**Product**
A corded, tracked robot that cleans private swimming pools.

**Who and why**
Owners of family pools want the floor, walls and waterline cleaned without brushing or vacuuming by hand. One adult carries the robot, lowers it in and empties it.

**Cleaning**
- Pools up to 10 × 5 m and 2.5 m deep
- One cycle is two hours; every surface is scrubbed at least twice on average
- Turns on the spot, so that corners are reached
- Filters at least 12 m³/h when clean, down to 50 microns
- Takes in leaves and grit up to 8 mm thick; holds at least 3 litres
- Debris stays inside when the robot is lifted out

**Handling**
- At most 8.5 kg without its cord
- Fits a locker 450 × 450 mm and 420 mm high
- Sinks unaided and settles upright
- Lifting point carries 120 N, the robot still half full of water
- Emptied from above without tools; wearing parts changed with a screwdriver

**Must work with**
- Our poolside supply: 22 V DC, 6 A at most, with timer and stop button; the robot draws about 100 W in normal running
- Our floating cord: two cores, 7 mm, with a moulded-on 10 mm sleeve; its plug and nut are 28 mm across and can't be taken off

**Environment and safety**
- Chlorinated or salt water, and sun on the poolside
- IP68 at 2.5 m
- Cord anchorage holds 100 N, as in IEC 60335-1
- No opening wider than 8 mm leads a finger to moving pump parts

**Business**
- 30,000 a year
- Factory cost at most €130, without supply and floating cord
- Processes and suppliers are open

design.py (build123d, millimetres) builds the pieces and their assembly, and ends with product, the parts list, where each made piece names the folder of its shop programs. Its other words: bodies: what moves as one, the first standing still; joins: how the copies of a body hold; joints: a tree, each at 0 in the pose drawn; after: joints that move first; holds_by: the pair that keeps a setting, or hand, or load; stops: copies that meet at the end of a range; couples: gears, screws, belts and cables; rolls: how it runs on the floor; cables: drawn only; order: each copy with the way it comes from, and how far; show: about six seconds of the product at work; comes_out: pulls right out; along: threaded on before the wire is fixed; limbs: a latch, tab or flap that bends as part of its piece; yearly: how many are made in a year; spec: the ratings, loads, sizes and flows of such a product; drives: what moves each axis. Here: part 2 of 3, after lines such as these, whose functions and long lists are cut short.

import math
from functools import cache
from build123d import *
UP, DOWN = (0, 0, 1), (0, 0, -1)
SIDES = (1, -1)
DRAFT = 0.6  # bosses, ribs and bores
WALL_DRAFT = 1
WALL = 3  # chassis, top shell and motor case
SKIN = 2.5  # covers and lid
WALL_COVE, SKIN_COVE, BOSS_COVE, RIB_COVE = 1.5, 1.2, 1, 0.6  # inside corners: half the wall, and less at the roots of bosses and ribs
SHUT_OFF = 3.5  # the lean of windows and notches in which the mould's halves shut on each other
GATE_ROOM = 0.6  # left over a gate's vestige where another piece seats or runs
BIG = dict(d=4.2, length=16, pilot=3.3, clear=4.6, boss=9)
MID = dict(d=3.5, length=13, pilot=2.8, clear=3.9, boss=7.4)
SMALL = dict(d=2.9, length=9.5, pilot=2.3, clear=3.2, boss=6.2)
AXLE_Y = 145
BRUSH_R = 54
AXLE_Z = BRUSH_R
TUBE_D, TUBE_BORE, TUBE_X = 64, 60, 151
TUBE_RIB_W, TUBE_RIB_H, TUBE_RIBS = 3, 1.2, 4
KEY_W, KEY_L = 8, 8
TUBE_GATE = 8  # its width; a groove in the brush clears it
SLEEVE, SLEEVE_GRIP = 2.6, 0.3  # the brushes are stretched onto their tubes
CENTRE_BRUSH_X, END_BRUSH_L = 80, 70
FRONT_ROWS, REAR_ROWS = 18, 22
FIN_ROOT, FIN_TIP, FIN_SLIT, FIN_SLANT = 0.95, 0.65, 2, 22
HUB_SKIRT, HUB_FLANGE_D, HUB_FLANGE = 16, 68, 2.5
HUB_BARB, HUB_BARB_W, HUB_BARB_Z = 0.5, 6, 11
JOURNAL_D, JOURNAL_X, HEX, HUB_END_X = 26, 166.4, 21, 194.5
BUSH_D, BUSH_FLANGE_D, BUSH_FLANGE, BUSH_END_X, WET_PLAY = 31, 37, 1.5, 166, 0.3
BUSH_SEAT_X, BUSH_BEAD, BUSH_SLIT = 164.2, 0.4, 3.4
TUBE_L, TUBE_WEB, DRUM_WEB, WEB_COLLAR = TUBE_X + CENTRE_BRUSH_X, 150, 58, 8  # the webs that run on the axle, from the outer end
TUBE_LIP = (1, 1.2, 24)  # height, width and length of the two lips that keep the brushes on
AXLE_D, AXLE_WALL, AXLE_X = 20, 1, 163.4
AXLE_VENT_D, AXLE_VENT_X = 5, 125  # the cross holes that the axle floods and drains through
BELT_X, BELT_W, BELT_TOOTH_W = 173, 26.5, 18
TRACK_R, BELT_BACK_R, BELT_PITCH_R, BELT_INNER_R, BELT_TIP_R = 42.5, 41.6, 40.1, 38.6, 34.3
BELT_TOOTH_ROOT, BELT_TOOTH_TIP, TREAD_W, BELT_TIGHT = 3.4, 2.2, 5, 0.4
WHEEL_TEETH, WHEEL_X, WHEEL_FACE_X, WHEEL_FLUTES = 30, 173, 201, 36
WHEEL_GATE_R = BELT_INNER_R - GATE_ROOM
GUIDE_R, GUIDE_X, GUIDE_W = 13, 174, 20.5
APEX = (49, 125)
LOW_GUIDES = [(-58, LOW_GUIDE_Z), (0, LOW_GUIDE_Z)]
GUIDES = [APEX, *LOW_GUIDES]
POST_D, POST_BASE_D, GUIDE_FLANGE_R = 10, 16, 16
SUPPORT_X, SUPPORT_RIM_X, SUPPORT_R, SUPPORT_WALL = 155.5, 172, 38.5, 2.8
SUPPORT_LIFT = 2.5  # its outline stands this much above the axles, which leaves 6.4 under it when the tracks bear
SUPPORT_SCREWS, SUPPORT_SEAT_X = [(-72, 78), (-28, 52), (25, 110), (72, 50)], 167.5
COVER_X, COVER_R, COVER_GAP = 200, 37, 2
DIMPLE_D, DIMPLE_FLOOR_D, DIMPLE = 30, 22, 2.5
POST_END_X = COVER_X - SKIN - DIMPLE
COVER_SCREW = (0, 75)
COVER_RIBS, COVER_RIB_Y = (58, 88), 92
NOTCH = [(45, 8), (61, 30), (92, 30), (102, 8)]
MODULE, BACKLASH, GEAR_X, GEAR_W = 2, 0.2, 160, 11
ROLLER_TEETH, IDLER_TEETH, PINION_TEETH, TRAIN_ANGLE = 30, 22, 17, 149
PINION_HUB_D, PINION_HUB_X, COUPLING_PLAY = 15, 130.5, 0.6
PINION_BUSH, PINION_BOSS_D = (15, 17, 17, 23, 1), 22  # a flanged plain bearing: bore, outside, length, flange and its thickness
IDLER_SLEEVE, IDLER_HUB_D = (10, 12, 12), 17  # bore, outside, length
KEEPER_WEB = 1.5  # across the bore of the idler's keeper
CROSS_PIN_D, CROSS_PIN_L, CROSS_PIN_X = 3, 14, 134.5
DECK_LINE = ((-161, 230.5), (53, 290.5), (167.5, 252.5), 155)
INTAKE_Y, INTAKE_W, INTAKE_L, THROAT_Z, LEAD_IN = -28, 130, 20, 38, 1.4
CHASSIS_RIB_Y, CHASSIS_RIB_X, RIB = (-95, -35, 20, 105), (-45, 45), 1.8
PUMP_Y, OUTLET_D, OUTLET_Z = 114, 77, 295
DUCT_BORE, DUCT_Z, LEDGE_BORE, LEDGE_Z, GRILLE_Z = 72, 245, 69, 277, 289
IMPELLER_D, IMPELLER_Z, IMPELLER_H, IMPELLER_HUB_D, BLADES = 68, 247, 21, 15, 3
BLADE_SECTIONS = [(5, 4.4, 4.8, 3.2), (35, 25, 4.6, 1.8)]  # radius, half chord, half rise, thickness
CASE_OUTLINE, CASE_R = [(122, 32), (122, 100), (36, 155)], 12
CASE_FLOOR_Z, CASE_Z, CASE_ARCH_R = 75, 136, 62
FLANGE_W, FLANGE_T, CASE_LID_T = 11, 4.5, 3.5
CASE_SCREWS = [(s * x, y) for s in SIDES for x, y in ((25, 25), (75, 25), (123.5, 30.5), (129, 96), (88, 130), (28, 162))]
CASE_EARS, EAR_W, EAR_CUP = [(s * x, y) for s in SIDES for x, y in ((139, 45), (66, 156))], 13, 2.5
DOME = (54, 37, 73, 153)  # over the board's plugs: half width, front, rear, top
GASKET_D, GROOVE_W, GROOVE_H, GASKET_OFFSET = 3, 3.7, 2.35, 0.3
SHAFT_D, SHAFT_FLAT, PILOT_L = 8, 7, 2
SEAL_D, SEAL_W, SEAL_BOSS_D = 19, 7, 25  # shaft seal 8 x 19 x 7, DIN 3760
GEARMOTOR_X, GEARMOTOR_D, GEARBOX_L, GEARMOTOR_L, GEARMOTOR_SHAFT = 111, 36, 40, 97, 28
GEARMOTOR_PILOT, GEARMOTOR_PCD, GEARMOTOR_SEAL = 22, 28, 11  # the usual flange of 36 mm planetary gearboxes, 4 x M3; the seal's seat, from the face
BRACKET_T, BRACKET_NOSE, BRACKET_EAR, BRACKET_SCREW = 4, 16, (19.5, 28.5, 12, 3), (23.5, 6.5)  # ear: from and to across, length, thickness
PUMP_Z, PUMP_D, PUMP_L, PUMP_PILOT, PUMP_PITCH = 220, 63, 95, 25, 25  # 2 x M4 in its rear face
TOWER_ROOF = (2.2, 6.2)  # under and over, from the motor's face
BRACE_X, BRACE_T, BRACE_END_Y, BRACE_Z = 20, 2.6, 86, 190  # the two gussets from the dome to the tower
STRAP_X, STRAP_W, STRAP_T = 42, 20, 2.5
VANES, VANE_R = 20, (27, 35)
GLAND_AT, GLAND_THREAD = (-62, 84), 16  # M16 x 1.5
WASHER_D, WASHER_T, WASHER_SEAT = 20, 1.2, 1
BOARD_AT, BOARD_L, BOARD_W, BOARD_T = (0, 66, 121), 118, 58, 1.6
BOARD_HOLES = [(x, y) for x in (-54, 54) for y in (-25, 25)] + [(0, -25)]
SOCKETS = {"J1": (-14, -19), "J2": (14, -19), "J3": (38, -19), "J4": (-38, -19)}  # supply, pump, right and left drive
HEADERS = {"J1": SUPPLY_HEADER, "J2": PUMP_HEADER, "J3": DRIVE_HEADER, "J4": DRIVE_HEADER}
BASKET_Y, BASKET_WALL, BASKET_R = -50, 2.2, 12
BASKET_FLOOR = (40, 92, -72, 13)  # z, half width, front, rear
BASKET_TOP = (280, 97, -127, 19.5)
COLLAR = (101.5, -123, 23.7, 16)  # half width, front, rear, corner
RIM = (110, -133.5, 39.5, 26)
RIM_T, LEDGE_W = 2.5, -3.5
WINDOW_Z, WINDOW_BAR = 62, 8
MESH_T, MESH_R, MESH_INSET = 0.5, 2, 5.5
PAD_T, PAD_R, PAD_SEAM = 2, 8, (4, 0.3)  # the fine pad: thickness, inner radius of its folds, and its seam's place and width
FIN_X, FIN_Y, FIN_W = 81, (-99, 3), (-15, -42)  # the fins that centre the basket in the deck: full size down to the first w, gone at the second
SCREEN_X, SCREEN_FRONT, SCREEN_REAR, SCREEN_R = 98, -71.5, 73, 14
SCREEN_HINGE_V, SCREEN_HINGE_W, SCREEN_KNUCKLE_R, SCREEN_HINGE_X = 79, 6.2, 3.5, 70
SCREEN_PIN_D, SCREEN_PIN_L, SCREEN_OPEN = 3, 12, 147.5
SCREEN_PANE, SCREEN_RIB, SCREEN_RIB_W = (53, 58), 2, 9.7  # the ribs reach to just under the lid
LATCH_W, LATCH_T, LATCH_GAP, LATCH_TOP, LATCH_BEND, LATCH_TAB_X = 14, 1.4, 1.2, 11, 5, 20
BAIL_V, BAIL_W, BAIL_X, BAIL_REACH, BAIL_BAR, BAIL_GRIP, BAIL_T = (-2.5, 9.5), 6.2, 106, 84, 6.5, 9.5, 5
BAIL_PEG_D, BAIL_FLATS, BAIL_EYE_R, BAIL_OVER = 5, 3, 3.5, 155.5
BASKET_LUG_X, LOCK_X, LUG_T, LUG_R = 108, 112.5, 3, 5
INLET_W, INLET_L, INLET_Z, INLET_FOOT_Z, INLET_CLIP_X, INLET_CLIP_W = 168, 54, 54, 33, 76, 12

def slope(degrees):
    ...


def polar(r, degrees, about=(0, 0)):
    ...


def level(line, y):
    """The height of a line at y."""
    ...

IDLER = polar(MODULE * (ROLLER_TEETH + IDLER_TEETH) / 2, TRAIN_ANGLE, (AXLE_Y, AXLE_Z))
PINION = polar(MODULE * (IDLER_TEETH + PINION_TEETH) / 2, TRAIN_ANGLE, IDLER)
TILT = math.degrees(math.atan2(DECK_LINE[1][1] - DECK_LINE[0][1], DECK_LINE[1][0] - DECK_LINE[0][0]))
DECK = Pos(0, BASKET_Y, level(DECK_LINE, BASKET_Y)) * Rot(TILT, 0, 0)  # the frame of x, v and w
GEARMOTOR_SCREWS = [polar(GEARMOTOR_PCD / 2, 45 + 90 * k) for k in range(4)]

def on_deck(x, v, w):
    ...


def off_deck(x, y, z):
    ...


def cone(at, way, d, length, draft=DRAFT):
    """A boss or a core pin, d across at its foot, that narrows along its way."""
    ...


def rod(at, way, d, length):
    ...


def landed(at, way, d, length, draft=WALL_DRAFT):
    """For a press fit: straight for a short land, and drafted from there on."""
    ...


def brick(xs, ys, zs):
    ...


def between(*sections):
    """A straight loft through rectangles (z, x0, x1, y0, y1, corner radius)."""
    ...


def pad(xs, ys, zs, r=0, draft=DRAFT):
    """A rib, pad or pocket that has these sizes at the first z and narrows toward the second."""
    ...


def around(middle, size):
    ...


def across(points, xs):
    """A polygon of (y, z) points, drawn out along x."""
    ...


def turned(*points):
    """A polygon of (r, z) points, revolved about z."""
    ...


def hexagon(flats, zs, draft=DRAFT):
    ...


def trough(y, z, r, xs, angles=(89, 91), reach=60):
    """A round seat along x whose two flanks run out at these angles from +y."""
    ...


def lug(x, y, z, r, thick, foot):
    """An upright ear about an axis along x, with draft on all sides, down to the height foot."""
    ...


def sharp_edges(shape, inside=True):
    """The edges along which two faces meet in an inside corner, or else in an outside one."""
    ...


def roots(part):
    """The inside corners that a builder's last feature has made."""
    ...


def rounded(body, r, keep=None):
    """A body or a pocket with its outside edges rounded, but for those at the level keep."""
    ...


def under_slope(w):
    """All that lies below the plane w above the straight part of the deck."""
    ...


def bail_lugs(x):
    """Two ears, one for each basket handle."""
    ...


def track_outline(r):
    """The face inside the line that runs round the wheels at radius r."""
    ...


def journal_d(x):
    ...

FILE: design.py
@cache
def make_wheel():
    """Fast on the hub's hexagon. A ring at the outer end of its teeth keeps the belt off the side cover."""
    high, seat, foot = WHEEL_FACE_X - WHEEL_X, HUB_END_X - WHEEL_X, GEAR_X + GEAR_W + 0.2 - WHEEL_X
    fence = BELT_X + (BELT_W + BELT_TOOTH_W) / 2 + 0.3 - WHEEL_X
    with BuildPart() as shallow:
        for sink, ends in ((0.3, ((17, 0.1), (31, 1.1))), (-0.02, ((15.5, 1.3), (32.5, 2.5)))):
            with BuildSketch(Plane.XY.offset(high - sink)):
                Polygon(*[(x, -w) for x, w in ends], *ends[::-1], align=None)
        loft(ruled=True)
    flute = shallow.part
    web, r, root = high - SKIN - 0.3, BELT_INNER_R - 0.05, BELT_TIP_R + BELT_TIGHT
    with BuildPart() as part:
        for z, less in ((0, web * slope(DRAFT)), (web, 0)):
            with BuildSketch(Plane.XY.offset(z)):
                half_root, half_tip = math.degrees((1.9 - less) / root), math.degrees((1.6 - less) / r)
                Polygon(*[polar(radius - less, 360 * (k + 0.5) / WHEEL_TEETH + turn) for k in range(WHEEL_TEETH) for radius, turn in ((root, -half_root), (r - 0.1, -half_tip), (r - 0.1, half_tip), (root, half_root))], align=None)
        loft(ruled=True)
        add(cone((0, 0, web), DOWN, 2 * BELT_TIP_R + 3.1, web - fence, WALL_DRAFT))
        add(cone((0, 0, 0), UP, 2 * root - 5, web), mode=Mode.SUBTRACT)
        add(turned((0, web), (r, web), (r - 0.05, high - 1), (r - 1, high), (0, high)))
        add(hexagon(HEX + 5.4, (web, foot)))
        fillet([edge for edge in sharp_edges(part.part) if math.hypot((edge @ 0.5).X, (edge @ 0.5).Y) < root - 2], SKIN_COVE)
        with PolarLocations(0, 6):
            add(pad((HEX / 2 + 2, root - 1), around(0, RIB), (web, 8)))
        fillet(roots(part).filter_by_position(Axis.Z, 9, high), RIB_COVE)
        add([pad((WHEEL_GATE_R, r + 1), around(0, r), (web, z), 0, -DRAFT) for z in (0, high)], mode=Mode.SUBTRACT)  # the gate's flat, clear of the belt
        add(hexagon(HEX + 0.2 - 2 * (WHEEL_X + foot - JOURNAL_X) * slope(DRAFT), (foot, web)), mode=Mode.SUBTRACT)
        add(cone((0, 0, web), DOWN, 13.6, web - seat, WALL_DRAFT))
        add([cone((0, 0, high), DOWN, 8.8, high - seat - SKIN, WALL_DRAFT), rod((0, 0, 0), UP, BIG["clear"], high)], mode=Mode.SUBTRACT)
        with PolarLocations(0, WHEEL_FLUTES):
            add(flute, mode=Mode.SUBTRACT)
    return part.part


GUIDE_FLANGE_Z = BELT_X + (BELT_W - BELT_TOOTH_W) / 2 - 0.4 - GUIDE_X - GUIDE_W / 2


@cache
def make_guide_roller():
    """The flange bears on the inner ends of the belt's teeth, and keeps the belt off the side support."""
    half, bore, lean, flange = GUIDE_W / 2, POST_D / 2 + WET_PLAY / 2, GUIDE_W / 2 * slope(DRAFT), GUIDE_FLANGE_Z
    hollow = [(bore + lean, half - 0.4), (bore + 0.5, half), (bore + 2.3, half), (bore + 2.5, 1.2), (GUIDE_R - 2.3, 1.2), (GUIDE_R - 2.1, half)]
    rim = [(GUIDE_R - 0.6, half), (GUIDE_R - lean, half - 0.5), (GUIDE_R + lean, flange), (GUIDE_FLANGE_R, flange - 0.3), (GUIDE_FLANGE_R + 0.1, -half)]
    with BuildPart() as part:
        add(turned((bore, 0), *hollow, *rim, *[(r, -z) for r, z in hollow[::-1]]))
    return part.part


def notch(grow=0):
    with BuildSketch() as outline:
        Polygon(*NOTCH[::-1], align=None)
        fillet(outline.vertices().group_by(Axis.Y)[-1], 5)
        if grow:
            offset(amount=grow)
    return outline.sketch


def support_tray(inset=0):
    with BuildPart() as part:
        with BuildSketch(Plane.XY.offset(SUPPORT_RIM_X + inset / 10)) as outline:
            with Locations((0, SUPPORT_LIFT)):
                add(track_outline(SUPPORT_R - inset))
            add(notch(inset), mode=Mode.SUBTRACT)
            fillet([v for v in outline.vertices() if abs(v.Y - AXLE_Z - SUPPORT_LIFT + SUPPORT_R - inset) < 0.01 and abs(v.X) < AXLE_Y - 1], 7 - inset)
        extrude(amount=SUPPORT_X + inset * 0.9 - SUPPORT_RIM_X, taper=WALL_DRAFT)
        fillet(part.faces().sort_by(Axis.Z)[0].edges(), 5 - inset)
    return part.part


PINION_BUSH_X = GEAR_X - 0.3 - PINION_BUSH[2]  # its inner end
IDLER_SLEEVE_X = GEAR_X - 0.3


@cache
def make_support_right():
    floor, shoulder, bush_seat = SUPPORT_X + SUPPORT_WALL - 0.5, GUIDE_X - 0.3, PINION_BUSH_X + PINION_BUSH[2] - PINION_BUSH[4]
    with BuildPart() as part:
        add(support_tray())
        add(support_tray(SUPPORT_WALL), mode=Mode.SUBTRACT)
        bosses = [cone((s * AXLE_Y, AXLE_Z, BUSH_SEAT_X), DOWN, BUSH_D + 5.4, BUSH_SEAT_X - floor, -WALL_DRAFT) for s in SIDES]
        bosses += [cone((y, z, SUPPORT_SEAT_X + SUPPORT_WALL), DOWN, BIG["boss"] + 5.4, SUPPORT_SEAT_X + SUPPORT_WALL - floor, -WALL_DRAFT) for y, z in SUPPORT_SCREWS]
        for y, z in (*GUIDES, COVER_SCREW):
            bosses += [cone((y, z, shoulder), DOWN, POST_BASE_D, shoulder - floor, -WALL_DRAFT), cone((y, z, shoulder), UP, POST_D + 0.2, POST_END_X - shoulder)]
        add([*bosses, cone((*PINION, SUPPORT_X), DOWN, PINION_BOSS_D, SUPPORT_X - PINION_BUSH_X)])
        fillet(roots(part).filter_by_position(Axis.Z, PINION_BUSH_X, GEAR_X), SKIN_COVE)
        add([cone((*IDLER, floor), UP, IDLER_HUB_D, IDLER_SLEEVE_X - floor), landed((*IDLER, IDLER_SLEEVE_X), UP, IDLER_SLEEVE[0] + 0.08, IDLER_SLEEVE[2] - 0.5, DRAFT)])
        add(cone((*PINION, floor), UP, PINION_BUSH[3] + 1, bush_seat - floor))
        add([pad((-AXLE_Y + 17, -85), around(AXLE_Z, RIB), (floor, floor + 7)), pad((-64, -8), around(COVER_SCREW[1] + 1, RIB), (floor, floor + 7))])
        holes = [cone((s * AXLE_Y, AXLE_Z, SUPPORT_X), UP, BUSH_D, 12, WALL_DRAFT) for s in SIDES]
        holes += [cone((y, z, SUPPORT_SEAT_X), DOWN, BIG["boss"] + 0.3, 15, -WALL_DRAFT) for y, z in SUPPORT_SCREWS]
        holes += [cone((y, z, shoulder - SKIN), DOWN, POST_BASE_D - 5, 20, -WALL_DRAFT) for y, z in (*GUIDES, COVER_SCREW)]
        holes += [rod((y, z, POST_END_X), DOWN, SMALL["pilot"], SMALL["length"]) for y, z in (APEX, COVER_SCREW)]
        holes += [cone((y, z, shoulder - SKIN - 1), UP, 5, POST_END_X - SMALL["length"] - shoulder + 1, WALL_DRAFT) for y, z in (APEX, COVER_SCREW)]
        holes += [cone((y, z, POST_END_X), DOWN, 5, POST_END_X - shoulder - 1) for y, z in LOW_GUIDES]
        holes += [landed((*PINION, bush_seat), DOWN, PINION_BUSH[1] - 0.08, PINION_BUSH[2], -DRAFT), cone((*IDLER, SUPPORT_X), UP, IDLER_SLEEVE[0] - 5, GEAR_X + GEAR_W - 2 - SUPPORT_X)]
        add(holes, mode=Mode.SUBTRACT)
        add([rod((y, z, SUPPORT_SEAT_X - 1), UP, BIG["clear"], 5) for y, z in SUPPORT_SCREWS], mode=Mode.SUBTRACT)
    return part.part


@cache
def make_support_left():
    with BuildPart() as part:
        add(mirror(make_support_right(), Plane.XY, mode=Mode.PRIVATE))
    return part.part


@cache
def make_cover_right():
    back, floor = COVER_X - SKIN, COVER_X - DIMPLE
    keepers = (IDLER, IDLER_HUB_D), (PINION, 14)  # these hold the idler on its post and the pinion on its pin
    with BuildPart() as part:
        with BuildSketch(Plane.XY.offset(back)) as outline:
            add(track_outline(COVER_R))
            with Locations(*[(s * AXLE_Y, AXLE_Z) for s in SIDES]):
                Circle(BELT_INNER_R + COVER_GAP, mode=Mode.SUBTRACT)
            add(notch(), mode=Mode.SUBTRACT)
            fillet([v for v in outline.vertices() if abs(v.X) > AXLE_Y - 25], 1.5)
        extrude(amount=SKIN)
        fillet(part.faces().sort_by(Axis.Z)[-1].edges(), 1.2)
        add([cone((y, z, back), DOWN, d, back - GEAR_X - GEAR_W - 0.5) - cone((y, z, GEAR_X + GEAR_W), UP, d - 3.6, back - GEAR_X - GEAR_W) for (y, z), d in keepers])
        fillet(sharp_edges(part.part).filter_by_position(Axis.Z, back - 0.1, back + 0.1), RIB_COVE)
        add([pad((-COVER_RIB_Y, COVER_RIB_Y), around(z, 1.5), (back, back - 5), 0.6) for z in COVER_RIBS])
        fillet(roots(part), RIB_COVE)
        add(pad(around(IDLER[0], IDLER_HUB_D - 2), around(IDLER[1], KEEPER_WEB), (back, IDLER_SLEEVE_X + IDLER_SLEEVE[2] + 0.3)))  # it holds the sleeve on its post
        bosses = [Pos(y, z) * turned((0, POST_END_X), (DIMPLE_FLOOR_D / 2 + 0.4, POST_END_X), (DIMPLE_D / 2 + 0.4, back), (0, back)) for y, z in GUIDES]
        bosses += [cone((*COVER_SCREW, POST_END_X), UP, 11, DIMPLE + 0.5, -5)] + [cone((y, z, POST_END_X), DOWN, 4.4, 5, 2) for y, z in LOW_GUIDES]
        bosses += [pad(around(COVER_SCREW[0], 1.5), COVER_RIBS, (back, back - 2))]
        add(bosses)
        holes = [Pos(y, z) * turned((0, floor), (DIMPLE_FLOOR_D / 2, floor), (DIMPLE_D / 2 - 0.8, COVER_X), (0, COVER_X)) for y, z in GUIDES]
        add(holes, mode=Mode.SUBTRACT)
        fillet(roots(part), SKIN_COVE)
        add(cone((*COVER_SCREW, floor), UP, 6.4, DIMPLE, -5), mode=Mode.SUBTRACT)
        add([rod((y, z, COVER_X), DOWN, SMALL["clear"], 6) for y, z in (APEX, COVER_SCREW)], mode=Mode.SUBTRACT)
    return part.part


@cache
def make_cover_left():
    with BuildPart() as part:
        add(mirror(make_cover_right(), Plane.XY, mode=Mode.PRIVATE))
    return part.part


# ---- Gears


def gear_outline(teeth, less):
    """Involute teeth, 20 degrees, the first on +x; less thins them all round, for draft."""
    pitch = MODULE * teeth / 2
    base, tip, root = pitch * math.cos(math.radians(20)), pitch + MODULE - less, pitch - 1.25 * MODULE - less
    involute = lambda r: math.tan(a := math.acos(min(base / r, 1))) - a
    half = lambda r: math.degrees((math.pi * MODULE / 2 - BACKLASH / 2 - 2 * less) / (2 * pitch) + involute(pitch) - involute(r))
    radii = [max(base, root + 0.5) + (tip - max(base, root + 0.5)) * f for f in (0, 0.15, 0.4, 0.7, 1)]
    foot = half(radii[0]) + math.degrees(0.25 / root)
    with BuildLine() as tooth:
        Line(polar(root, -foot), polar(radii[0], -half(radii[0])))
        Spline(*[polar(r, -half(r)) for r in radii])
        ThreePointArc(polar(tip, -half(tip)), (tip, 0), polar(tip, half(tip)))
        Spline(*[polar(r, half(r)) for r in radii[::-1]])
        Line(polar(radii[0], half(radii[0])), polar(root, foot))
        ThreePointArc(polar(root, foot), polar(root, 180 / teeth), polar(root, 360 / teeth - foot))
    return Face(Wire([edge.rotate(Axis.Z, 360 * k / teeth) for k in range(teeth) for edge in tooth.edges()]))


def gear_blank(teeth, thick_end):
    """The idler's draft runs against that of its two mates, so that their flanks lie on each other over the whole width."""
    with BuildPart() as part:
        for z in (0, GEAR_W):
            with BuildSketch(Plane.XY.offset(z)):
                add(gear_outline(teeth, abs(thick_end - z) * slope(DRAFT)))
        loft(ruled=True)
    return part.part


def gear_rim(teeth):
    return MODULE * (teeth - 2.5) - 5


@cache
def make_roller_gear():
    """Dished over the bush's boss."""
    foot = JOURNAL_X - GEAR_X
    with BuildPart() as part:
        add(gear_blank(ROLLER_TEETH, 0))
        add(cone((0, 0, 0), UP, gear_rim(ROLLER_TEETH), GEAR_W - 2.8, WALL_DRAFT), mode=Mode.SUBTRACT)
        add(hexagon(HEX + 5.4, (GEAR_W - 1, foot)))
        add(hexagon(HEX + 0.2, (foot, GEAR_W)), mode=Mode.SUBTRACT)
    return part.part


@cache
def make_idler():
    with BuildPart() as part:
        add(gear_blank(IDLER_TEETH, GEAR_W))
        add(turned((IDLER_HUB_D / 2 + 0.2, 0), (gear_rim(IDLER_TEETH) / 2, 0), (gear_rim(IDLER_TEETH) / 2 - 0.2, GEAR_W - 2.8), (IDLER_HUB_D / 2 + 0.4, GEAR_W - 2.8)), mode=Mode.SUBTRACT)
        add(cone((0, 0, 0), UP, IDLER_SLEEVE[1] + WET_PLAY + 0.1, GEAR_W), mode=Mode.SUBTRACT)
    return part.part


def pinion_socket():
    """The loose bore for the gearmotor's shaft, and the slot for its cross pin; both have a lead-in."""
    foot, pin, bore = PINION_HUB_X - GEAR_X, CROSS_PIN_X - GEAR_X, (SHAFT_D + COUPLING_PLAY) / 2
    shaft_end, half = GEARMOTOR_X + GEARMOTOR_SHAFT - GEAR_X, CROSS_PIN_D / 2 + 0.2
    flank = [(half + 2, foot), (half, foot + 2), (half - 0.05, pin + CROSS_PIN_D / 2 + 0.5)]
    slot = across([(s * u, z) for s in SIDES for u, z in flank[::s]], (-10, 10))
    return turned((0, foot), (bore + 1.1, foot), (bore + 0.1, foot + 1), (bore, shaft_end + 0.2), (0, shaft_end + 0.2)) + slot


@cache
def make_pinion():
    """Its long hub runs in a bush that takes the tooth force; the gearmotor's shaft only turns it."""
    foot, floor = PINION_HUB_X - GEAR_X, GEARMOTOR_X + GEARMOTOR_SHAFT - GEAR_X + 2.7
    with BuildPart() as part:
        add(gear_blank(PINION_TEETH, 0))
        add(turned((0, foot), (PINION_HUB_D / 2 - 0.6, foot), (PINION_HUB_D / 2 - 0.08, foot + 0.8), (PINION_HUB_D / 2 - 0.08, 0), (0, 0)))
        add(turned((PINION_HUB_D / 2, 3), (gear_rim(PINION_TEETH) / 2 - 0.2, 3), (gear_rim(PINION_TEETH) / 2, GEAR_W), (PINION_HUB_D / 2 - 0.2, GEAR_W)), mode=Mode.SUBTRACT)
        add([pinion_socket(), cone((0, 0, GEAR_W), DOWN, 9.6, GEAR_W - floor, WALL_DRAFT)], mode=Mode.SUBTRACT)
    return part.part


# ---- Rollers and brushes, along z


def key_notch(side):
    return between((1, *sorted((side * 20, side * 40)), *around(0, KEY_W + 0.4), 0), (-KEY_L, *sorted((side * 20, side * 40)), *around(0, KEY_W), 0))


def tube_ribs(length, grow=0):
    r, w = TUBE_D / 2, TUBE_RIB_W / 2 + grow
    with BuildPart() as part:
        with BuildSketch():
            with PolarLocations(0, TUBE_RIBS, 45):
                Polygon((r - 0.6, -w - TUBE_RIB_H - 0.7), (r + TUBE_RIB_H + grow, -w + 0.7), (r + TUBE_RIB_H + grow, w - 0.7), (r - 0.6, w + TUBE_RIB_H + 0.7), align=None)
        extrude(amount=length / 2, both=True)
    return part.part


def barb_window(side):
    return Rot(-90 * side, 0, 0) * pad(around(0, HUB_BARB_W + 1), around(side * (HUB_BARB_Z + 2), 4.2), (TUBE_BORE / 2 - 2, TUBE_D / 2 + 1), 0, -WALL_DRAFT)


def brush_tube(length, web):
    """From the hub at z = 0 to the lips at -length. The web runs on the axle; water passes through it."""
    r, (lip_h, lip_w, lip_l), bore = TUBE_D / 2, TUBE_LIP, AXLE_D + WET_PLAY
    with BuildPart() as part:
        add(rod((0, 0, 0), DOWN, TUBE_D, length))
        add(turned((0, lip_w - length), (r, lip_w - length), (r + lip_h, lip_w - 0.2 - length), (r + lip_h, -length), (0, -length)) & brick(around(0, lip_l), (-40, 40), (0, -length)))
        add(Pos(0, 0, -length / 2) * tube_ribs(length - 6))
        add([cone((0, 0, 0), DOWN, TUBE_BORE, web - SKIN, 0.5), cone((0, 0, -length), UP, TUBE_BORE, length - web)], mode=Mode.SUBTRACT)
        add(cone((0, 0, -web), UP, bore + 5, WEB_COLLAR))
        fillet(sharp_edges(part.part).filter_by_position(Axis.Z, -web - 0.1, SKIN - web + 0.1), SKIN_COVE)
        add(turned((0, -web), (bore / 2 + 0.8, -web), (bore / 2, 0.8 - web), (bore / 2 + 0.06, WEB_COLLAR - web - 0.8), (bore / 2 + 0.8, WEB_COLLAR - web), (0, WEB_COLLAR - web)), mode=Mode.SUBTRACT)
        with PolarLocations(TUBE_BORE / 2 - 8, 6):
            add(cone((0, 0, -web - 1), UP, 9, SKIN + 2, -2), mode=Mode.SUBTRACT)
        add([shape(s) for shape in (key_notch, barb_window) for s in SIDES], mode=Mode.SUBTRACT)
    return part.part


@cache
def make_roller_tube():
    return brush_tube(TUBE_L, TUBE_WEB)


@cache
def make_brush_drum():
    return brush_tube(END_BRUSH_L, DRUM_WEB)


def axle_vents():
    """The middle and the way of each cross hole. They lie square to each other, so that one mouth is high and one low at any turn."""
    return [(Vector(0, 0, AXLE_VENT_X), Vector(1, 0, 0)), (Vector(0, 0, -AXLE_VENT_X), Vector(0, 1, 0))]


@cache
def make_roller_axle():
    with BuildPart() as part:
        with BuildSketch():
            Circle(AXLE_D / 2)
            Circle(AXLE_D / 2 - AXLE_WALL, mode=Mode.SUBTRACT)
        extrude(amount=AXLE_X, both=True)
        add([rod(middle - way * AXLE_D, way, AXLE_VENT_D, 2 * AXLE_D) for middle, way in axle_vents()], mode=Mode.SUBTRACT)
    return part.part


def hub_notch(side):
    """Over each barb, for the steel that forms it."""
    back, front, high = TUBE_BORE / 2 - 0.5, HUB_FLANGE_D / 2 + 1, HUB_BARB_Z + HUB_FLANGE + 1
    lean = high * slope(SHUT_OFF)
    foot = (-HUB_BARB_Z, back, front, *around(0, HUB_BARB_W + 0.4), 0)
    head = (high - HUB_BARB_Z, back - high * slope(DRAFT), front + lean, *around(0, HUB_BARB_W + 0.4 + 2 * lean), 0)
    return Rot(0, 0, 90 * side) * between(foot, head)


@cache
def make_roller_hub():
    """Snaps into a tube or drum at z = 0, and drives it by two keys. The journal holds the axle, and ends in a hexagon for gear and wheel."""
    r, end, boss, journal = TUBE_BORE / 2 - 0.2, HUB_END_X - TUBE_X, BIG["boss"] / 2, JOURNAL_X - TUBE_X
    top, seat, floor = journal_d(JOURNAL_X) / 2, (AXLE_D + WET_PLAY) / 2, AXLE_X + 0.2 - TUBE_X
    tip = TUBE_BORE / 2 + HUB_BARB
    barb = turned((r - 1, -HUB_BARB_Z), (tip, -HUB_BARB_Z), (tip, -HUB_BARB_Z - 0.5), (r - 1, -HUB_BARB_Z - 4.5)) & pad(around(0, HUB_BARB_W), (-40, 40), (-HUB_BARB_Z, -HUB_SKIRT))
    with BuildPart() as part:
        add(turned((0, HUB_FLANGE), (HUB_FLANGE_D / 2 - 0.1, HUB_FLANGE), (HUB_FLANGE_D / 2, 0), (r, 0), (r - 0.16, 1 - HUB_SKIRT), (r - 0.8, -HUB_SKIRT), (r - 2.3, -HUB_SKIRT), (r - 2.5, 0), (0, 0)))
        fillet(sharp_edges(part.part).sort_by(SortBy.RADIUS)[0], SKIN_COVE)
        add([pad((s * (r - 1), s * (TUBE_D / 2 - 0.5)), around(0, KEY_W), (0, 0.3 - KEY_L)) for s in SIDES] + [barb])
        add(turned((0, 0), (JOURNAL_D / 2, HUB_FLANGE), (top, journal - 0.5), (top - 0.3, journal), (0, journal)))
        fillet(roots(part), RIB_COVE)  # within the bush's chamfer
        add(hexagon(HEX, (journal, end)))
        chamfer(part.faces().sort_by(Axis.Z)[-1].edges(), 0.6)
        roof = [(HEX / 2 - 2.3, floor), (HEX / 2 - 2.65, end - SKIN), (boss - 0.2, end - SKIN)]
        add(turned((0, 0), (seat + 0.9, 0), (seat + 0.1, 0.8), (seat - 0.03, floor), *roof, (boss - 0.4, end - BIG["length"]), (0, end - BIG["length"])), mode=Mode.SUBTRACT)
        fillet(roots(part).group_by(Axis.Z)[-1], SKIN_COVE)
        add([rod((0, 0, end), DOWN, BIG["pilot"], BIG["length"] + 1), *(hub_notch(s) for s in SIDES)], mode=Mode.SUBTRACT)
        with PolarLocations(TUBE_BORE / 2 - 7.5, 6):  # the tube floods and drains through these
            add(cone((0, 0, -0.5), UP, 6.5, 4, 2), mode=Mode.SUBTRACT)
    return part.part


def bush_slit():
    return pad((-BUSH_FLANGE_D, 0), around(0, BUSH_SLIT + 0.4), (-BUSH_FLANGE, BUSH_END_X - SUPPORT_X), 0, WALL_DRAFT)


@cache
def make_bush():
    """A clip bearing: the slit closes to let the bead through the seat, and the journal then keeps it open."""
    bore, r, seat, end = JOURNAL_D / 2 + WET_PLAY / 2, BUSH_D / 2 - 0.05, BUSH_SEAT_X + 0.2 - SUPPORT_X, BUSH_END_X - SUPPORT_X
    neck = r - seat * slope(WALL_DRAFT)
    bead = neck + 0.05 + BUSH_BEAD
    with BuildPart() as part:
        add(turned((bore + 0.5, -BUSH_FLANGE), (BUSH_FLANGE_D / 2, -BUSH_FLANGE), (BUSH_FLANGE_D / 2, 0), (r, 0), (neck, seat), (bead, seat + 0.1), (bead, seat + 0.5), (neck - 0.3, end), (bore - 0.12, end), (bore, 0.5 - BUSH_FLANGE)))
        add(bush_slit(), mode=Mode.SUBTRACT)
    return part.part


def brush(length, rows, cuts, slant):
    """A sleeve with rows of fins, each row slit at its cuts; neighbouring rows alternate between the two lists of cuts."""
    r, (lip_h, lip_w, lip_l) = TUBE_D / 2 + SLEEVE, TUBE_LIP
    with BuildPart() as fins:
        for k, row in enumerate(cuts):
            ends = [-length / 2, *row, length / 2]
            for a, b in zip(ends, ends[1:]):
                middle, span = (a + b) / 2, (b - a - FIN_SLIT) / math.cos(math.radians(slant))
                twist = math.degrees(middle * slope(slant) / BRUSH_R)
                with BuildSketch(Rot(0, 0, 360 * k / rows + twist) * Pos(0, 0, middle) * Rot(-slant, 0, 0)):
                    Polygon((r - 4, -FIN_ROOT / 2), (BRUSH_R + 1, -FIN_TIP / 2), (BRUSH_R + 1, FIN_TIP / 2), (r - 4, FIN_ROOT / 2), align=None)
                extrude(amount=span / 2, both=True)
        add(turned((r - 1, -length / 2), (BRUSH_R, -length / 2), (BRUSH_R, length / 2), (r - 1, length / 2)), mode=Mode.INTERSECT)
    with BuildPart() as part:
        Cylinder(r, length)
        with PolarLocations(0, rows // len(cuts)):
            add(fins.part)
        Cylinder((TUBE_D - SLEEVE_GRIP) / 2, length, mode=Mode.SUBTRACT)
        add(tube_ribs(length, 0.1), mode=Mode.SUBTRACT)
        add(rod((0, 0, -length / 2), UP, TUBE_D + 2 * GATE_ROOM, length) & brick((-40, 40), around(0, TUBE_GATE), (-length, length)), mode=Mode.SUBTRACT)  # over the tube's gate, either way round
        add([rod((0, 0, s * length / 2), (0, 0, -s), TUBE_D + 2 * lip_h + 0.4, lip_w) & brick(around(0, lip_l + 0.4), (-40, 40), (-length, length)) for s in SIDES], mode=Mode.SUBTRACT)
    return part.part


@cache
def make_centre_brush():
    return brush(2 * CENTRE_BRUSH_X, FRONT_ROWS, ((-40, 0, 40), (-60, -20, 20, 60)), 0)


@cache
def make_end_brush_left():
    return brush(END_BRUSH_L, FRONT_ROWS, ((-7,), (7,)), -FIN_SLANT)


@cache
def make_end_brush_right():
    with BuildPart() as part:
        add(mirror(make_end_brush_left(), Plane.XY, mode=Mode.PRIVATE))
    return part.part


@cache
def make_rear_brush():
    return brush(TUBE_L, REAR_ROWS, ((-77, -38.5, 0, 38.5, 77), (-96, -58, -19, 19, 58, 96)), 0)


@cache
def make_rear_end_brush():
    return brush(END_BRUSH_L, REAR_ROWS, ((0,), (-17, 17)), 0)


# ---- Motor block


def case_outline(grow=0):
    with BuildSketch() as outline:
        Polygon(*CASE_OUTLINE, *[(-x, y) for x, y in CASE_OUTLINE[::-1]], align=None)
        fillet(outline.vertices(), CASE_R)
        if grow:
            offset(amount=grow)
    return outline.sketch


def case_slab(grow, zs, draft=WALL_DRAFT):
    with BuildPart() as part:
        with BuildSketch(Plane.XY.offset(zs[0])):
            add(case_outline(grow))
        extrude(amount=zs[1] - zs[0], taper=draft)
    return part.part


@cache
def case_body(inset=0):
    with BuildPart() as part:
        add(case_slab(-inset, (CASE_Z, CASE_FLOOR_Z + inset)))
        add(trough(AXLE_Y, AXLE_Z, CASE_ARCH_R + inset, (-150, 150), (267, 273)), mode=Mode.SUBTRACT)
    return part.part


def seal_seat(z, bore):
    """The seat of a shaft seal, from its shoulder at z outward, and the bore behind it."""
    top = z + SEAL_W
    return turned((0, z - 5), (bore / 2, z - 5), (bore / 2, z), (SEAL_D / 2, z), (SEAL_D / 2, top - 0.8), (SEAL_D / 2 + 0.5, top), (SEAL_D / 2 + 0.5, top + 1), (0, top + 1))


GEARMOTORS = [Plane((s * GEARMOTOR_X, *PINION), x_dir=(0, s, 0), z_dir=(s, 0, 0)).location for s in SIDES]  # right, left; y is up
BRACKET_SEATS = [tuple((motor * Pos(s * BRACKET_SCREW[0], 0, -BRACKET_SCREW[1])).position) for motor in GEARMOTORS for s in SIDES]
PUMP = Pos(0, PUMP_Y, PUMP_Z)
STRAP_SEATS = [(s * STRAP_X, PUMP_Y, PUMP_Z - PUMP_L) for s in SIDES]
BOARD = Pos(BOARD_AT)

@cache
def make_motor_case():
    flange_z, posts = CASE_Z - FLANGE_T, [tuple((BOARD * Pos(x, y)).position) for x, y in BOARD_HOLES]
    with BuildPart() as inside:
        add([cone(at, DOWN, SMALL["boss"] + 0.8, at[2] - CASE_FLOOR_Z, -WALL_DRAFT) for at in posts])
        add([pad(around(x, WALL), (CASE_OUTLINE[0][1], y), (CASE_FLOOR_Z, z - 2)) for x, y, z in posts if y < BOARD_AT[1]])  # these tie the front posts to the wall
        add([cone(at, DOWN, MID["boss"], at[2] - CASE_FLOOR_Z, -WALL_DRAFT) for at in BRACKET_SEATS])
        add(rounded(case_body(WALL / 2), WALL / 2 + WALL_COVE, CASE_Z), mode=Mode.INTERSECT)
    with BuildPart() as part:
        add(rounded(case_body(), WALL + WALL_COVE, CASE_Z))
        add(case_slab(FLANGE_W, (CASE_Z, flange_z)))
        fillet(roots(part), WALL_COVE)
        for x, y in CASE_EARS:
            inward = (x - math.copysign(10, x), y) if y < PUMP_Y else (x - math.copysign(5, x), y - 8)
            with BuildSketch(Plane.XY.offset(CASE_Z)):
                SlotCenterPoint(((x + inward[0]) / 2, (y + inward[1]) / 2), (x, y), EAR_W)
            extrude(amount=-FLANGE_T, taper=WALL_DRAFT)
            if y < PUMP_Y:  # these two cups sit over the chassis's bosses and locate the block
                add(cone((x, y, flange_z), DOWN, EAR_W - 0.4, EAR_CUP, WALL_DRAFT) - cone((x, y, flange_z), DOWN, BIG["boss"] + 0.1, EAR_CUP, -12))
        add([cone((x, y, flange_z), DOWN, MID["boss"], MID["length"] - FLANGE_T, WALL_DRAFT) for x, y in CASE_SCREWS])
        add([motor * cone((0, 0, GEARMOTOR_SEAL - 2), UP, SEAL_BOSS_D, SEAL_W + 2, WALL_DRAFT) for motor in GEARMOTORS])
        fillet(roots(part), WALL_COVE)
        add(rounded(case_body(WALL), WALL_COVE, CASE_Z), mode=Mode.SUBTRACT)
        add(inside.part)
        with BuildSketch(Plane.XY.offset(CASE_Z)):
            add(case_outline(GASKET_OFFSET + GROOVE_W / 2))
            add(case_outline(GASKET_OFFSET - GROOVE_W / 2), mode=Mode.SUBTRACT)
        extrude(amount=-GROOVE_H, mode=Mode.SUBTRACT)
        holes = [motor * seal_seat(GEARMOTOR_SEAL, BRACKET_NOSE) for motor in GEARMOTORS] + [rod((x, y, CASE_Z), DOWN, BIG["clear"], FLANGE_T) for x, y in CASE_EARS]
        holes += [rod((x, y, CASE_Z), DOWN, MID["pilot"], MID["length"] - 2) for x, y in CASE_SCREWS]
        holes += [rod(at, DOWN, SMALL["pilot"], SMALL["length"]) for at in posts] + [rod(at, DOWN, MID["pilot"], MID["length"] - 2) for at in BRACKET_SEATS]
        holes += [cone((x, y, CASE_FLOOR_Z), UP, 4.2, z - SMALL["length"] - WALL - CASE_FLOOR_Z, WALL_DRAFT) for x, y, z in posts]
        holes += [cone((x, y, CASE_FLOOR_Z), UP, 3.6, z - MID["length"] - 1 - CASE_FLOOR_Z, WALL_DRAFT) for x, y, z in BRACKET_SEATS if y < PINION[0]]
        add(holes, mode=Mode.SUBTRACT)
    return part.part


@cache
def make_gearmotor_bracket():
    """The gearbox's face lies on z = 0, with its pilot in the recess. The nose enters the bore behind the shaft seal and centres the shaft in it."""
    inner, outer, length, thick = BRACKET_EAR
    nose, reach = BRACKET_NOSE / 2 - 0.15, GEARMOTOR_SEAL - 0.5
    with BuildPart() as part:
        add(cone((0, 0, 0), UP, GEARMOTOR_D + 1, BRACKET_T, WALL_DRAFT))
        add(pad((-outer, outer), (0, 10), (0, BRACKET_T - 1), 1, WALL_DRAFT))
        add(turned((0, BRACKET_T), (nose + 0.1, BRACKET_T), (nose - 0.02, reach - 0.6), (nose - 0.6, reach), (0, reach)))
        add([brick((s * inner, s * (outer - 1)), (0, thick), (0, -length)) for s in SIDES])
        holes = [rod((0, 0, 0), UP, GEARMOTOR_PILOT + 0.05, PILOT_L + 0.2), cone((0, 0, 0), UP, SHAFT_D + 3, reach, 2)]
        holes += [cone((x, y, 0), UP, 3.2, BRACKET_T, -2) for x, y in GEARMOTOR_SCREWS]
        add(holes + [rod((s * BRACKET_SCREW[0], 0, -BRACKET_SCREW[1]), (0, 1, 0), MID["clear"], thick) for s in SIDES], mode=Mode.SUBTRACT)
    return part.part


STRAP_OUTLINE = [(s * x, s * t * STRAP_W / 2) for s in SIDES for x, t in ((STRAP_X + 6, -1), (STRAP_X + 6, 1))]
STRAP_HOLES = [(s * x, d) for s in SIDES for x, d in ((PUMP_PITCH / 2, 4.5), (STRAP_X, 4))]
STRAP_R = 5


@cache
def make_pump_strap():
    """Screwed to the pump motor's rear face and to the case's lid."""
    with BuildPart() as part:
        add(sheet(STRAP_OUTLINE, STRAP_R, STRAP_T))
        add([rod((x, 0, 0), UP, d, STRAP_T) for x, d in STRAP_HOLES], mode=Mode.SUBTRACT)
    return part.part


def tower_brace(x):
    """It bridges the dome, so that the water's pressure doesn't tilt the tower and lean the impeller into its duct."""
    foot, toe = CASE_Z + CASE_LID_T, DOME[1] + WALL + WALL_COVE + 1
    outline = [(toe, foot), (BRACE_END_Y, foot), (BRACE_END_Y, BRACE_Z), (toe, DOME[3])]
    return across(outline, around(x, 2 * BRACE_T)) & pad(around(x, BRACE_T), (0, PUMP_Y), (foot, BRACE_Z))


@cache
def make_motor_lid():
    top, bore, (roof, crown) = CASE_Z + CASE_LID_T, PUMP_D + 2, TOWER_ROOF
    half, front, rear, dome = DOME
    with BuildPart() as part:
        add(case_slab(FLANGE_W, (CASE_Z, top)))
        add(PUMP * cone((0, 0, crown), DOWN, bore + 2 * WALL, PUMP_Z + crown - top, -WALL_DRAFT))
        add(PUMP * cone((0, 0, crown), UP, SEAL_BOSS_D, SEAL_W - 1, WALL_DRAFT))
        add(rounded(pad((-half, half), (front, rear), (top, dome), 8, 2), WALL + WALL_COVE, top))
        add([tower_brace(s * BRACE_X) for s in SIDES])
        fillet(sharp_edges(part.part), WALL_COVE)
        add(case_slab(-WALL - 0.3, (CASE_Z, CASE_Z - 2.5), 5) - case_slab(-WALL - 2.3, (CASE_Z - 3, CASE_Z + 1), 5))  # pilot
        add([pad(around(0, 224), around(56, RIB + 0.4), (top, top + 8))] + [pad(around(s * 92, RIB + 0.4), (56, 112), (top, top + 8)) for s in SIDES])  # against 2.5 m of water
        add([cone(at, UP, MID["boss"], CASE_Z - at[2], -WALL_DRAFT) for at in STRAP_SEATS])
        with Locations((0, PUMP_Y, 0)):
            with PolarLocations(0, VANES, 180 / VANES):  # these guide the water into the duct and keep fingers from the impeller
                add(pad(VANE_R, around(0, RIB + 0.2), (PUMP_Z + crown, DUCT_Z - 1.5)))
        add([PUMP * cone((0, 0, roof), DOWN, bore, PUMP_Z + roof - CASE_Z + 0.1, -WALL_DRAFT), pad((WALL - half, half - WALL), (front + WALL, rear - WALL), (CASE_Z, dome - WALL), 5, 2)], mode=Mode.SUBTRACT)
        fillet(roots(part).filter_by_position(Axis.Z, top, PUMP_Z + crown), WALL_COVE)
        add(PUMP * cone((0, 0, roof), DOWN, PUMP_PILOT + 5, roof - 0.4, WALL_DRAFT))  # this ring centres the motor's pilot
        holes = [PUMP * turned((0, 0), (PUMP_PILOT / 2 + 0.7, 0), (PUMP_PILOT / 2 + 0.05, 0.8), (PUMP_PILOT / 2 + 0.05, roof), (0, roof)), PUMP * seal_seat(crown - 1, SHAFT_D + 4)]
        holes += [rod((*GLAND_AT, CASE_Z), UP, GLAND_THREAD + 0.2, CASE_LID_T), rod((*GLAND_AT, top), DOWN, WASHER_D + 3, WASHER_SEAT)]
        holes += [rod(at, UP, MID["pilot"], MID["length"] - 1.5) for at in STRAP_SEATS]
        add(holes + [rod((x, y, CASE_Z), UP, MID["clear"], CASE_LID_T) for x, y in CASE_SCREWS], mode=Mode.SUBTRACT)
    return part.part


def blade(below=0):
    """One blade along +x, steep at the root and flat at the tip; it turns anticlockwise from above, low edge first. With below: all that lies under its middle, down to that depth."""
    with BuildPart() as part:
        for r, chord, rise, thick in BLADE_SECTIONS:
            z = IMPELLER_H / 2
            with BuildSketch(Plane.YZ.offset(r)):
                if below:
                    foot = chord * 1.05 + (z + rise + below) * slope(SHUT_OFF)
                    Polygon((-foot, -below), (foot, -below), (chord * 1.05, z - rise * 1.05), (-chord * 1.05, z + rise * 1.05), align=None)
                else:
                    Polygon((-chord, z + rise - thick / 2), (chord, z - rise - thick / 2), (chord, z - rise + thick / 2), (-chord, z + rise + thick / 2), align=None)
        loft(ruled=True)
    return part.part


@cache
def make_impeller():
    seat = IMPELLER_H - SKIN
    with BuildPart() as part:
        with PolarLocations(0, BLADES):
            add(blade())
        add(rod((0, 0, 0), UP, IMPELLER_D, IMPELLER_H), mode=Mode.INTERSECT)
        add(turned((0, 0), (IMPELLER_HUB_D / 2, 0), (IMPELLER_HUB_D / 2 - 0.21, IMPELLER_H - 1.5), (IMPELLER_HUB_D / 2 - 1.7, IMPELLER_H), (0, IMPELLER_H)))
        with BuildPart(mode=Mode.SUBTRACT):
            add(turned((0, 0), (SHAFT_D / 2 + 0.7, 0), (SHAFT_D / 2 + 0.2, 0.5), (SHAFT_D / 2 + 0.03, seat), (0, seat)))
            add(brick((SHAFT_FLAT - SHAFT_D / 2 + 0.05, 10), (-10, 10), (seat - 7, seat)), mode=Mode.SUBTRACT)
        add(rod((0, 0, 0), UP, 4.4, IMPELLER_H), mode=Mode.SUBTRACT)
    return part.part


def header_pins(header, at=(0, 0)):
    """Where a header's pins stand, from pin 1 on."""
    return [(at[0] + (k - (header["pins"] - 1) / 2) * header["pitch"], at[1]) for k in range(header["pins"])]


@cache
def make_board():
    with BuildPart() as part:
        with BuildSketch():
            Rectangle(BOARD_L, BOARD_W)
            with Locations(*BOARD_HOLES):
                Circle(SMALL["clear"] / 2, mode=Mode.SUBTRACT)
            for name, header in HEADERS.items():
                with Locations(*header_pins(header, SOCKETS[name])):
                    Circle(header["hole"] / 2, mode=Mode.SUBTRACT)
        extrude(amount=BOARD_T)
    return part.part


# ---- Filter basket


def basket_at(z, inset=0):
    """Half width, front and rear of the basket at a height."""
    f = (z - BASKET_FLOOR[0]) / (BASKET_TOP[0] - BASKET_FLOOR[0])
    half, front, rear = (a + f * (b - a) for a, b in zip(BASKET_FLOOR[1:], BASKET_TOP[1:]))
    return half - inset, front + inset, rear - inset


@cache
def basket_body(inset=0):
    """The tapered tub and the collar that sits in the deck."""
    half, front, rear, corner = COLLAR
    with BuildPart() as part:
        add(between(*[(z, -x, x, y0, y1, BASKET_R - inset) for z in (BASKET_FLOOR[0] + inset, BASKET_TOP[0]) for x, y0, y1 in [basket_at(z, inset)]]))
        add(under_slope(LEDGE_W - BASKET_WALL + inset + 0.5), mode=Mode.INTERSECT)
        add((pad(around(0, 2 * (half - inset)), (front + inset, rear - inset), (295, 225), corner - inset) & under_slope(RIM_T + inset)) - under_slope(LEDGE_W - BASKET_WALL + inset))
    return part.part


def wall_corners(wall, inset):
    """The corners of the flat part of a wall ("front", "rear", or a side, 1 or -1), anticlockwise from below."""
    def corner(end, top):
        z = WINDOW_Z - WINDOW_BAR
        for _ in range(8):
            half, front, rear = basket_at(z, inset)
            edge = BASKET_R - inset + 0.5
            x, y = (wall * half, (front + edge, rear - edge)[end]) if wall in SIDES else ((edge - half, half - edge)[end], front if wall == "front" else rear)
            if top:
                z = on_deck(0, 0, 0)[2] + (y - BASKET_Y) * slope(TILT) - 10
        return Vector(x, y, z)
    return [corner(0, 0), corner(1, 0), corner(1, 1), corner(0, 1)]


def basket_windows(wall, columns, rows=2):
    a, b, c, d = wall_corners(wall, BASKET_WALL / 2)
    spot = lambda u, v: (a + (b - a) * u) * (1 - v) + (d + (c - d) * u) * v
    du, dv, way = WINDOW_BAR / (c - d).length, WINDOW_BAR / (d - a).length, Vector(1, 0, 0) if wall in SIDES else Vector(0, 1, 0)
    step_u, step_v = (1 - du) / columns, (1 - dv) / rows
    panes = [[spot(du + step_u * i + p * (step_u - du), dv + step_v * j + q * (step_v - dv)) - way * 3 for p, q in ((0, 0), (1, 0), (1, 1), (0, 1))] for i in range(columns) for j in range(rows)]
    return [Solid.extrude(Face(Wire.make_polygon(pane)), way * 6) for pane in panes]


def basket_pin_holes(side, length=2 * LUG_T):
    holes = [rod(on_deck(side * (BASKET_LUG_X - LUG_T), v, BAIL_W), (side, 0, 0), BAIL_PEG_D + 0.3, length) for v in BAIL_V]
    return holes + [rod(on_deck(side * (SCREEN_HINGE_X - 1), SCREEN_HINGE_V, SCREEN_HINGE_W), (side, 0, 0), SCREEN_PIN_D + 0.25, length)]


def centring_fins():
    """They bring the basket within 0.5 of its place in the deck before its pegs reach the keyholes."""
    half, front, rear, _ = COLLAR

    def fin(reach, wall_at, y):
        top, full, gone = (on_deck(0, 0, w / math.cos(math.radians(TILT)) ** 2)[2] + (y - BASKET_Y) * slope(TILT) for w in (LEDGE_W - 1, *FIN_W))
        outline = [(wall_at(top) - 1, top), (reach - 0.5, top), (reach - 0.7, full), (wall_at(gone) - 0.5, gone), (wall_at(gone) - 1, gone)]
        return across(outline, (-3, 3)) & pad(around(0, RIB + 0.2), (-200, 200), (top, gone))

    fins = [Pos(0, y) * Rot(0, 0, -90 * s) * fin(half, lambda z: basket_at(z)[0], y) for s in SIDES for y in FIN_Y]
    fins += [Pos(s * FIN_X, 0) * fin(rear, lambda z: basket_at(z)[2], rear) for s in SIDES]
    return fins + [Pos(s * FIN_X, 0) * Rot(0, 0, 180) * fin(-front, lambda z: -basket_at(z)[1], front) for s in SIDES]


@cache
def make_basket():
    half, front, rear, corner = RIM
    with BuildPart() as part:
        add((pad(around(0, 2 * half), (front, rear), (230, 295), corner, 0) & under_slope(RIM_T)) - under_slope(0))
        add([basket_body(), *centring_fins()])
        add(basket_body(BASKET_WALL), mode=Mode.SUBTRACT)
        _, y, z = on_deck(0, SCREEN_HINGE_V, SCREEN_HINGE_W)
        for s in SIDES:
            add([bail_lugs(s * BASKET_LUG_X) - under_slope(1), lug(s * (SCREEN_HINGE_X + 0.4 + LUG_T / 2), y, z, SCREEN_KNUCKLE_R, LUG_T, z - 8) - under_slope(1)])
        holes = [*basket_windows("front", 3), *basket_windows("rear", 3)]
        for s in SIDES:
            holes += basket_windows(s, 2) + basket_pin_holes(s)
        holes += [pad(around(0, 2 * INLET_CLIP_X + 4.4), around(INTAKE_Y, INTAKE_L + 13.5), (BASKET_FLOOR[0] - 1, BASKET_FLOOR[0] + 5), 3, 0)]
        add(holes, mode=Mode.SUBTRACT)
    return part.part


def mesh_plane(wall):
    """On the inner face of a wall, z toward the inside on the rear and left."""
    a, b, _, d = wall_corners(wall, BASKET_WALL)
    return Plane(a, x_dir=b - a, z_dir=(b - a).cross(d - a))


def mesh_corners(wall):
    return [tuple(mesh_plane(wall).to_local_coords(p))[:2] for p in wall_corners(wall, BASKET_WALL)]


def screen_corners(inset):
    x, front, rear = SCREEN_X - inset, SCREEN_FRONT + inset, SCREEN_REAR - inset
    return [(-x, front), (x, front), (x, rear), (-x, rear)]


def sheet(corners, radius, thick):
    with BuildPart() as part:
        with BuildSketch() as outline:
            Polygon(*corners, align=None)
            fillet(outline.vertices(), radius)
        extrude(amount=thick)
    return part.part


@cache
def make_front_mesh():
    return sheet(mesh_corners("front"), MESH_R, MESH_T)


@cache
def make_rear_mesh():
    return sheet(mesh_corners("rear"), MESH_R, MESH_T)


@cache
def make_side_mesh():
    return sheet(mesh_corners(1), MESH_R, MESH_T)


@cache
def make_top_mesh():
    return sheet(screen_corners(MESH_INSET), SCREEN_R - MESH_INSET, MESH_T)


def pad_folds():
    """The fine pad's four folds, anticlockwise from the rear left: the two ends of each one's axis, and the outward normals of the walls before and after it."""
    walls = ["rear", -1, "front", 1]
    outward = {wall: mesh_plane(wall).z_dir * (1 if wall in ("front", 1) else -1) for wall in walls}
    floor, ledge = Plane.XY.offset(BASKET_FLOOR[0] + BASKET_WALL + (PAD_R + PAD_T) * slope(13)), Plane(DECK * Pos(0, 0, LEDGE_W - 3.5))
    folds = []
    for a, b in zip(walls, walls[1:] + walls[:1]):
        inner = [Plane(mesh_plane(w).origin - outward[w] * (MESH_T + PAD_T + PAD_R), z_dir=outward[w]) for w in (a, b)]
        axis = inner[0].intersect(inner[1])
        folds.append((axis.intersect(floor), axis.intersect(ledge), outward[a], outward[b]))
    return folds


def pad_panels():
    """The corners of its five flat panels, on their inner face: foot and head of the start, head and foot of the end. The seam lies on a bar of the rear wall."""
    folds = pad_folds()
    edge = lambda fold, k: [p + fold[k] * PAD_R for p in fold[:2]]
    seam = lambda x: [p + Vector(x, 0, 0) for p in edge(folds[0], 2)]
    starts, ends = [seam(PAD_SEAM[0]), *(edge(fold, 3) for fold in folds)], [*(edge(fold, 2) for fold in folds), seam(sum(PAD_SEAM))]
    return [(*a, *b[::-1]) for a, b in zip(starts, ends)]


@cache
def make_fine_pad():
    """A strip of felt, folded hot into a liner that stands in the basket and covers all its windows. The flow presses it onto the mesh."""
    folds = pad_folds()
    with BuildPart() as part:
        for corners, normal in zip(pad_panels(), [folds[0][2], *(fold[3] for fold in folds)]):
            extrude(Face(Wire.make_polygon(corners)), PAD_T, dir=normal)
        for foot, head, before, after in folds:
            section = Face(Wire.make_polygon([p + before * r for p, r in ((foot, PAD_R), (head, PAD_R), (head, PAD_R + PAD_T), (foot, PAD_R + PAD_T))]))
            revolve(section, Axis(foot, head - foot), before.get_angle(after))
    return part.part


def screen_pin_hole(side):
    return rod((side * (SCREEN_HINGE_X + 1), SCREEN_HINGE_V, SCREEN_HINGE_W), (-side, 0, 0), SCREEN_PIN_D - 0.08, SCREEN_PIN_L - LUG_T + 1)


LATCH_V = off_deck(0, COLLAR[1] + BASKET_WALL, level(DECK_LINE, COLLAR[1] + BASKET_WALL))[1] + 0.7  # the tip of the latch's nose, at the collar's drafted wall


@cache
def make_top_screen():
    """In the deck's frame. Its skirt sits on the basket's ledge. The nose on its U-shaped spring gives 0.6 to pass the rim, which overhangs it; about 4 N under the tab opens it."""
    v, w, r = SCREEN_HINGE_V, SCREEN_HINGE_W, SCREEN_KNUCKLE_R
    tongue, wall = SCREEN_FRONT + LATCH_T, SCREEN_FRONT + LATCH_T + LATCH_GAP
    pitch = [size + WINDOW_BAR for size in SCREEN_PANE]
    middle = (SCREEN_FRONT + SCREEN_REAR) / 2
    with BuildPart() as part:
        add(sheet(screen_corners(0), SCREEN_R, RIM_T))
        add(pad((-SCREEN_X, SCREEN_X), (SCREEN_FRONT, SCREEN_REAR - 1), (0, LEDGE_W), SCREEN_R, WALL_DRAFT))
        add(pad((SCREEN_RIB - SCREEN_X, SCREEN_X - SCREEN_RIB), (wall + SCREEN_RIB, SCREEN_REAR - 1 - SCREEN_RIB), (0, LEDGE_W), SCREEN_R - SCREEN_RIB, -WALL_DRAFT), mode=Mode.SUBTRACT)
        with BuildSketch():
            with Locations((0, middle)):
                with GridLocations(*pitch, 3, 2):
                    RectangleRounded(*SCREEN_PANE, 6)
        extrude(amount=RIM_T, mode=Mode.SUBTRACT)
        side = 1.5 * pitch[0] - 1.5
        add([pad(around(s * x, SCREEN_RIB), (wall, SCREEN_REAR - 6), (RIM_T, SCREEN_RIB_W)) for s in SIDES for x in (pitch[0] / 2, side)])
        add([pad((-side, side), (wall, wall + SCREEN_RIB), (RIM_T, SCREEN_RIB_W)), pad((-side, side), around(SCREEN_REAR - 7, SCREEN_RIB), (RIM_T, RIM_T + 3))])
        for s in SIDES:
            xs = s * (SCREEN_HINGE_X - SCREEN_PIN_L + 2), s * SCREEN_HINGE_X
            add(rod((xs[1], v, w), (-s, 0, 0), 2 * r, abs(xs[1] - xs[0])))
            add(across([(SCREEN_REAR - 5, RIM_T - 0.5), (SCREEN_REAR - 1, RIM_T - 0.5), (v - 1, w - 1.5), (v - 1, w + 2)], xs))
            add(screen_pin_hole(s), mode=Mode.SUBTRACT)
        add(pad(around(0, 2 * LATCH_TAB_X + 1), (SCREEN_FRONT - 1, wall + 0.1), (LEDGE_W, RIM_T), 0, WALL_DRAFT), mode=Mode.SUBTRACT)
        latch = [(wall + 1, LATCH_TOP - 3), (wall + 1, LATCH_TOP), (SCREEN_FRONT + 0.1, LATCH_TOP), (SCREEN_FRONT, 2.5), (LATCH_V, 0.4), (LATCH_V, 0), (SCREEN_FRONT, -2.2), (tongue - 0.1, -2.2), (tongue + 0.1, LATCH_TOP - LATCH_T), (wall - 0.1, LATCH_TOP - LATCH_T), (wall, LATCH_TOP - 3)]
        add(across(latch, around(0, LATCH_W + 2)) & pad(around(0, LATCH_W), (-100, 0), (0, LATCH_TOP)) + pad(around(0, LATCH_W), (-100, 0), (0, -5)))
        tab = [(wall + 1, SCREEN_RIB_W - 2), (wall + 1, SCREEN_RIB_W), (SCREEN_FRONT - 3.5, SCREEN_RIB_W), (SCREEN_FRONT - 3.5, SCREEN_RIB_W - 2)]
        add([across(tab, (s * (LATCH_W / 2 + 1.5), s * LATCH_TAB_X)) for s in SIDES])
    return part.part


def bail_band(inset, zs):
    """The handle's band, narrower by inset on both edges; it loses another 0.1 toward the second z."""
    outer, inner = BAIL_X - inset, BAIL_X - BAIL_BAR + inset
    return pad((-outer, outer), (-60, BAIL_REACH - inset), zs, 22 - inset, 2) - pad((-inner, inner), (-70, BAIL_REACH - BAIL_GRIP + inset), zs, 22 - BAIL_BAR + inset, -2)


@cache
def make_basket_handle():
    """Pivot on the x axis. Its legs are sprung in to put the pegs through the basket's lugs (0.5 % strain); the pegs' flats turn in the top shell's keyholes."""
    r, flats, end = BAIL_EYE_R, LOCK_X - LUG_T / 2 - 1, LOCK_X + LUG_T / 2
    peg = turned((0, BAIL_X - 1), (BAIL_PEG_D / 2, BAIL_X - 1), (BAIL_PEG_D / 2, end - 0.5), (BAIL_PEG_D / 2 - 0.5, end), (0, end))
    with BuildPart() as part:
        add([bail_band(0, (0, BAIL_T - r)), bail_band(0, (0, -r))])
        add([bail_band(2, (-r, 3 - r)) & brick((-150, 150), (r + 1, 150), (-5, 5)), brick((-150, 150), (-100, 0), (-5, 5))], mode=Mode.SUBTRACT)
        add([rod((s * (BAIL_X - 0.2), 0, 0), (-s, 0, 0), 2 * r - 0.1, BAIL_BAR - 0.4) for s in SIDES])
        add([Rot(0, 90 * s, 0) * peg for s in SIDES])
        add([pad((s * (BAIL_X - 2), s * (BAIL_X - BAIL_BAR + 2)), (-1.8, 1.8), (-r, 1.4), 0, 2) for s in SIDES], mode=Mode.SUBTRACT)
        add([brick((s * flats, s * end), (-5, 5), (t * BAIL_FLATS / 2, t * 5)) for s in SIDES for t in SIDES], mode=Mode.SUBTRACT)
    return part.part
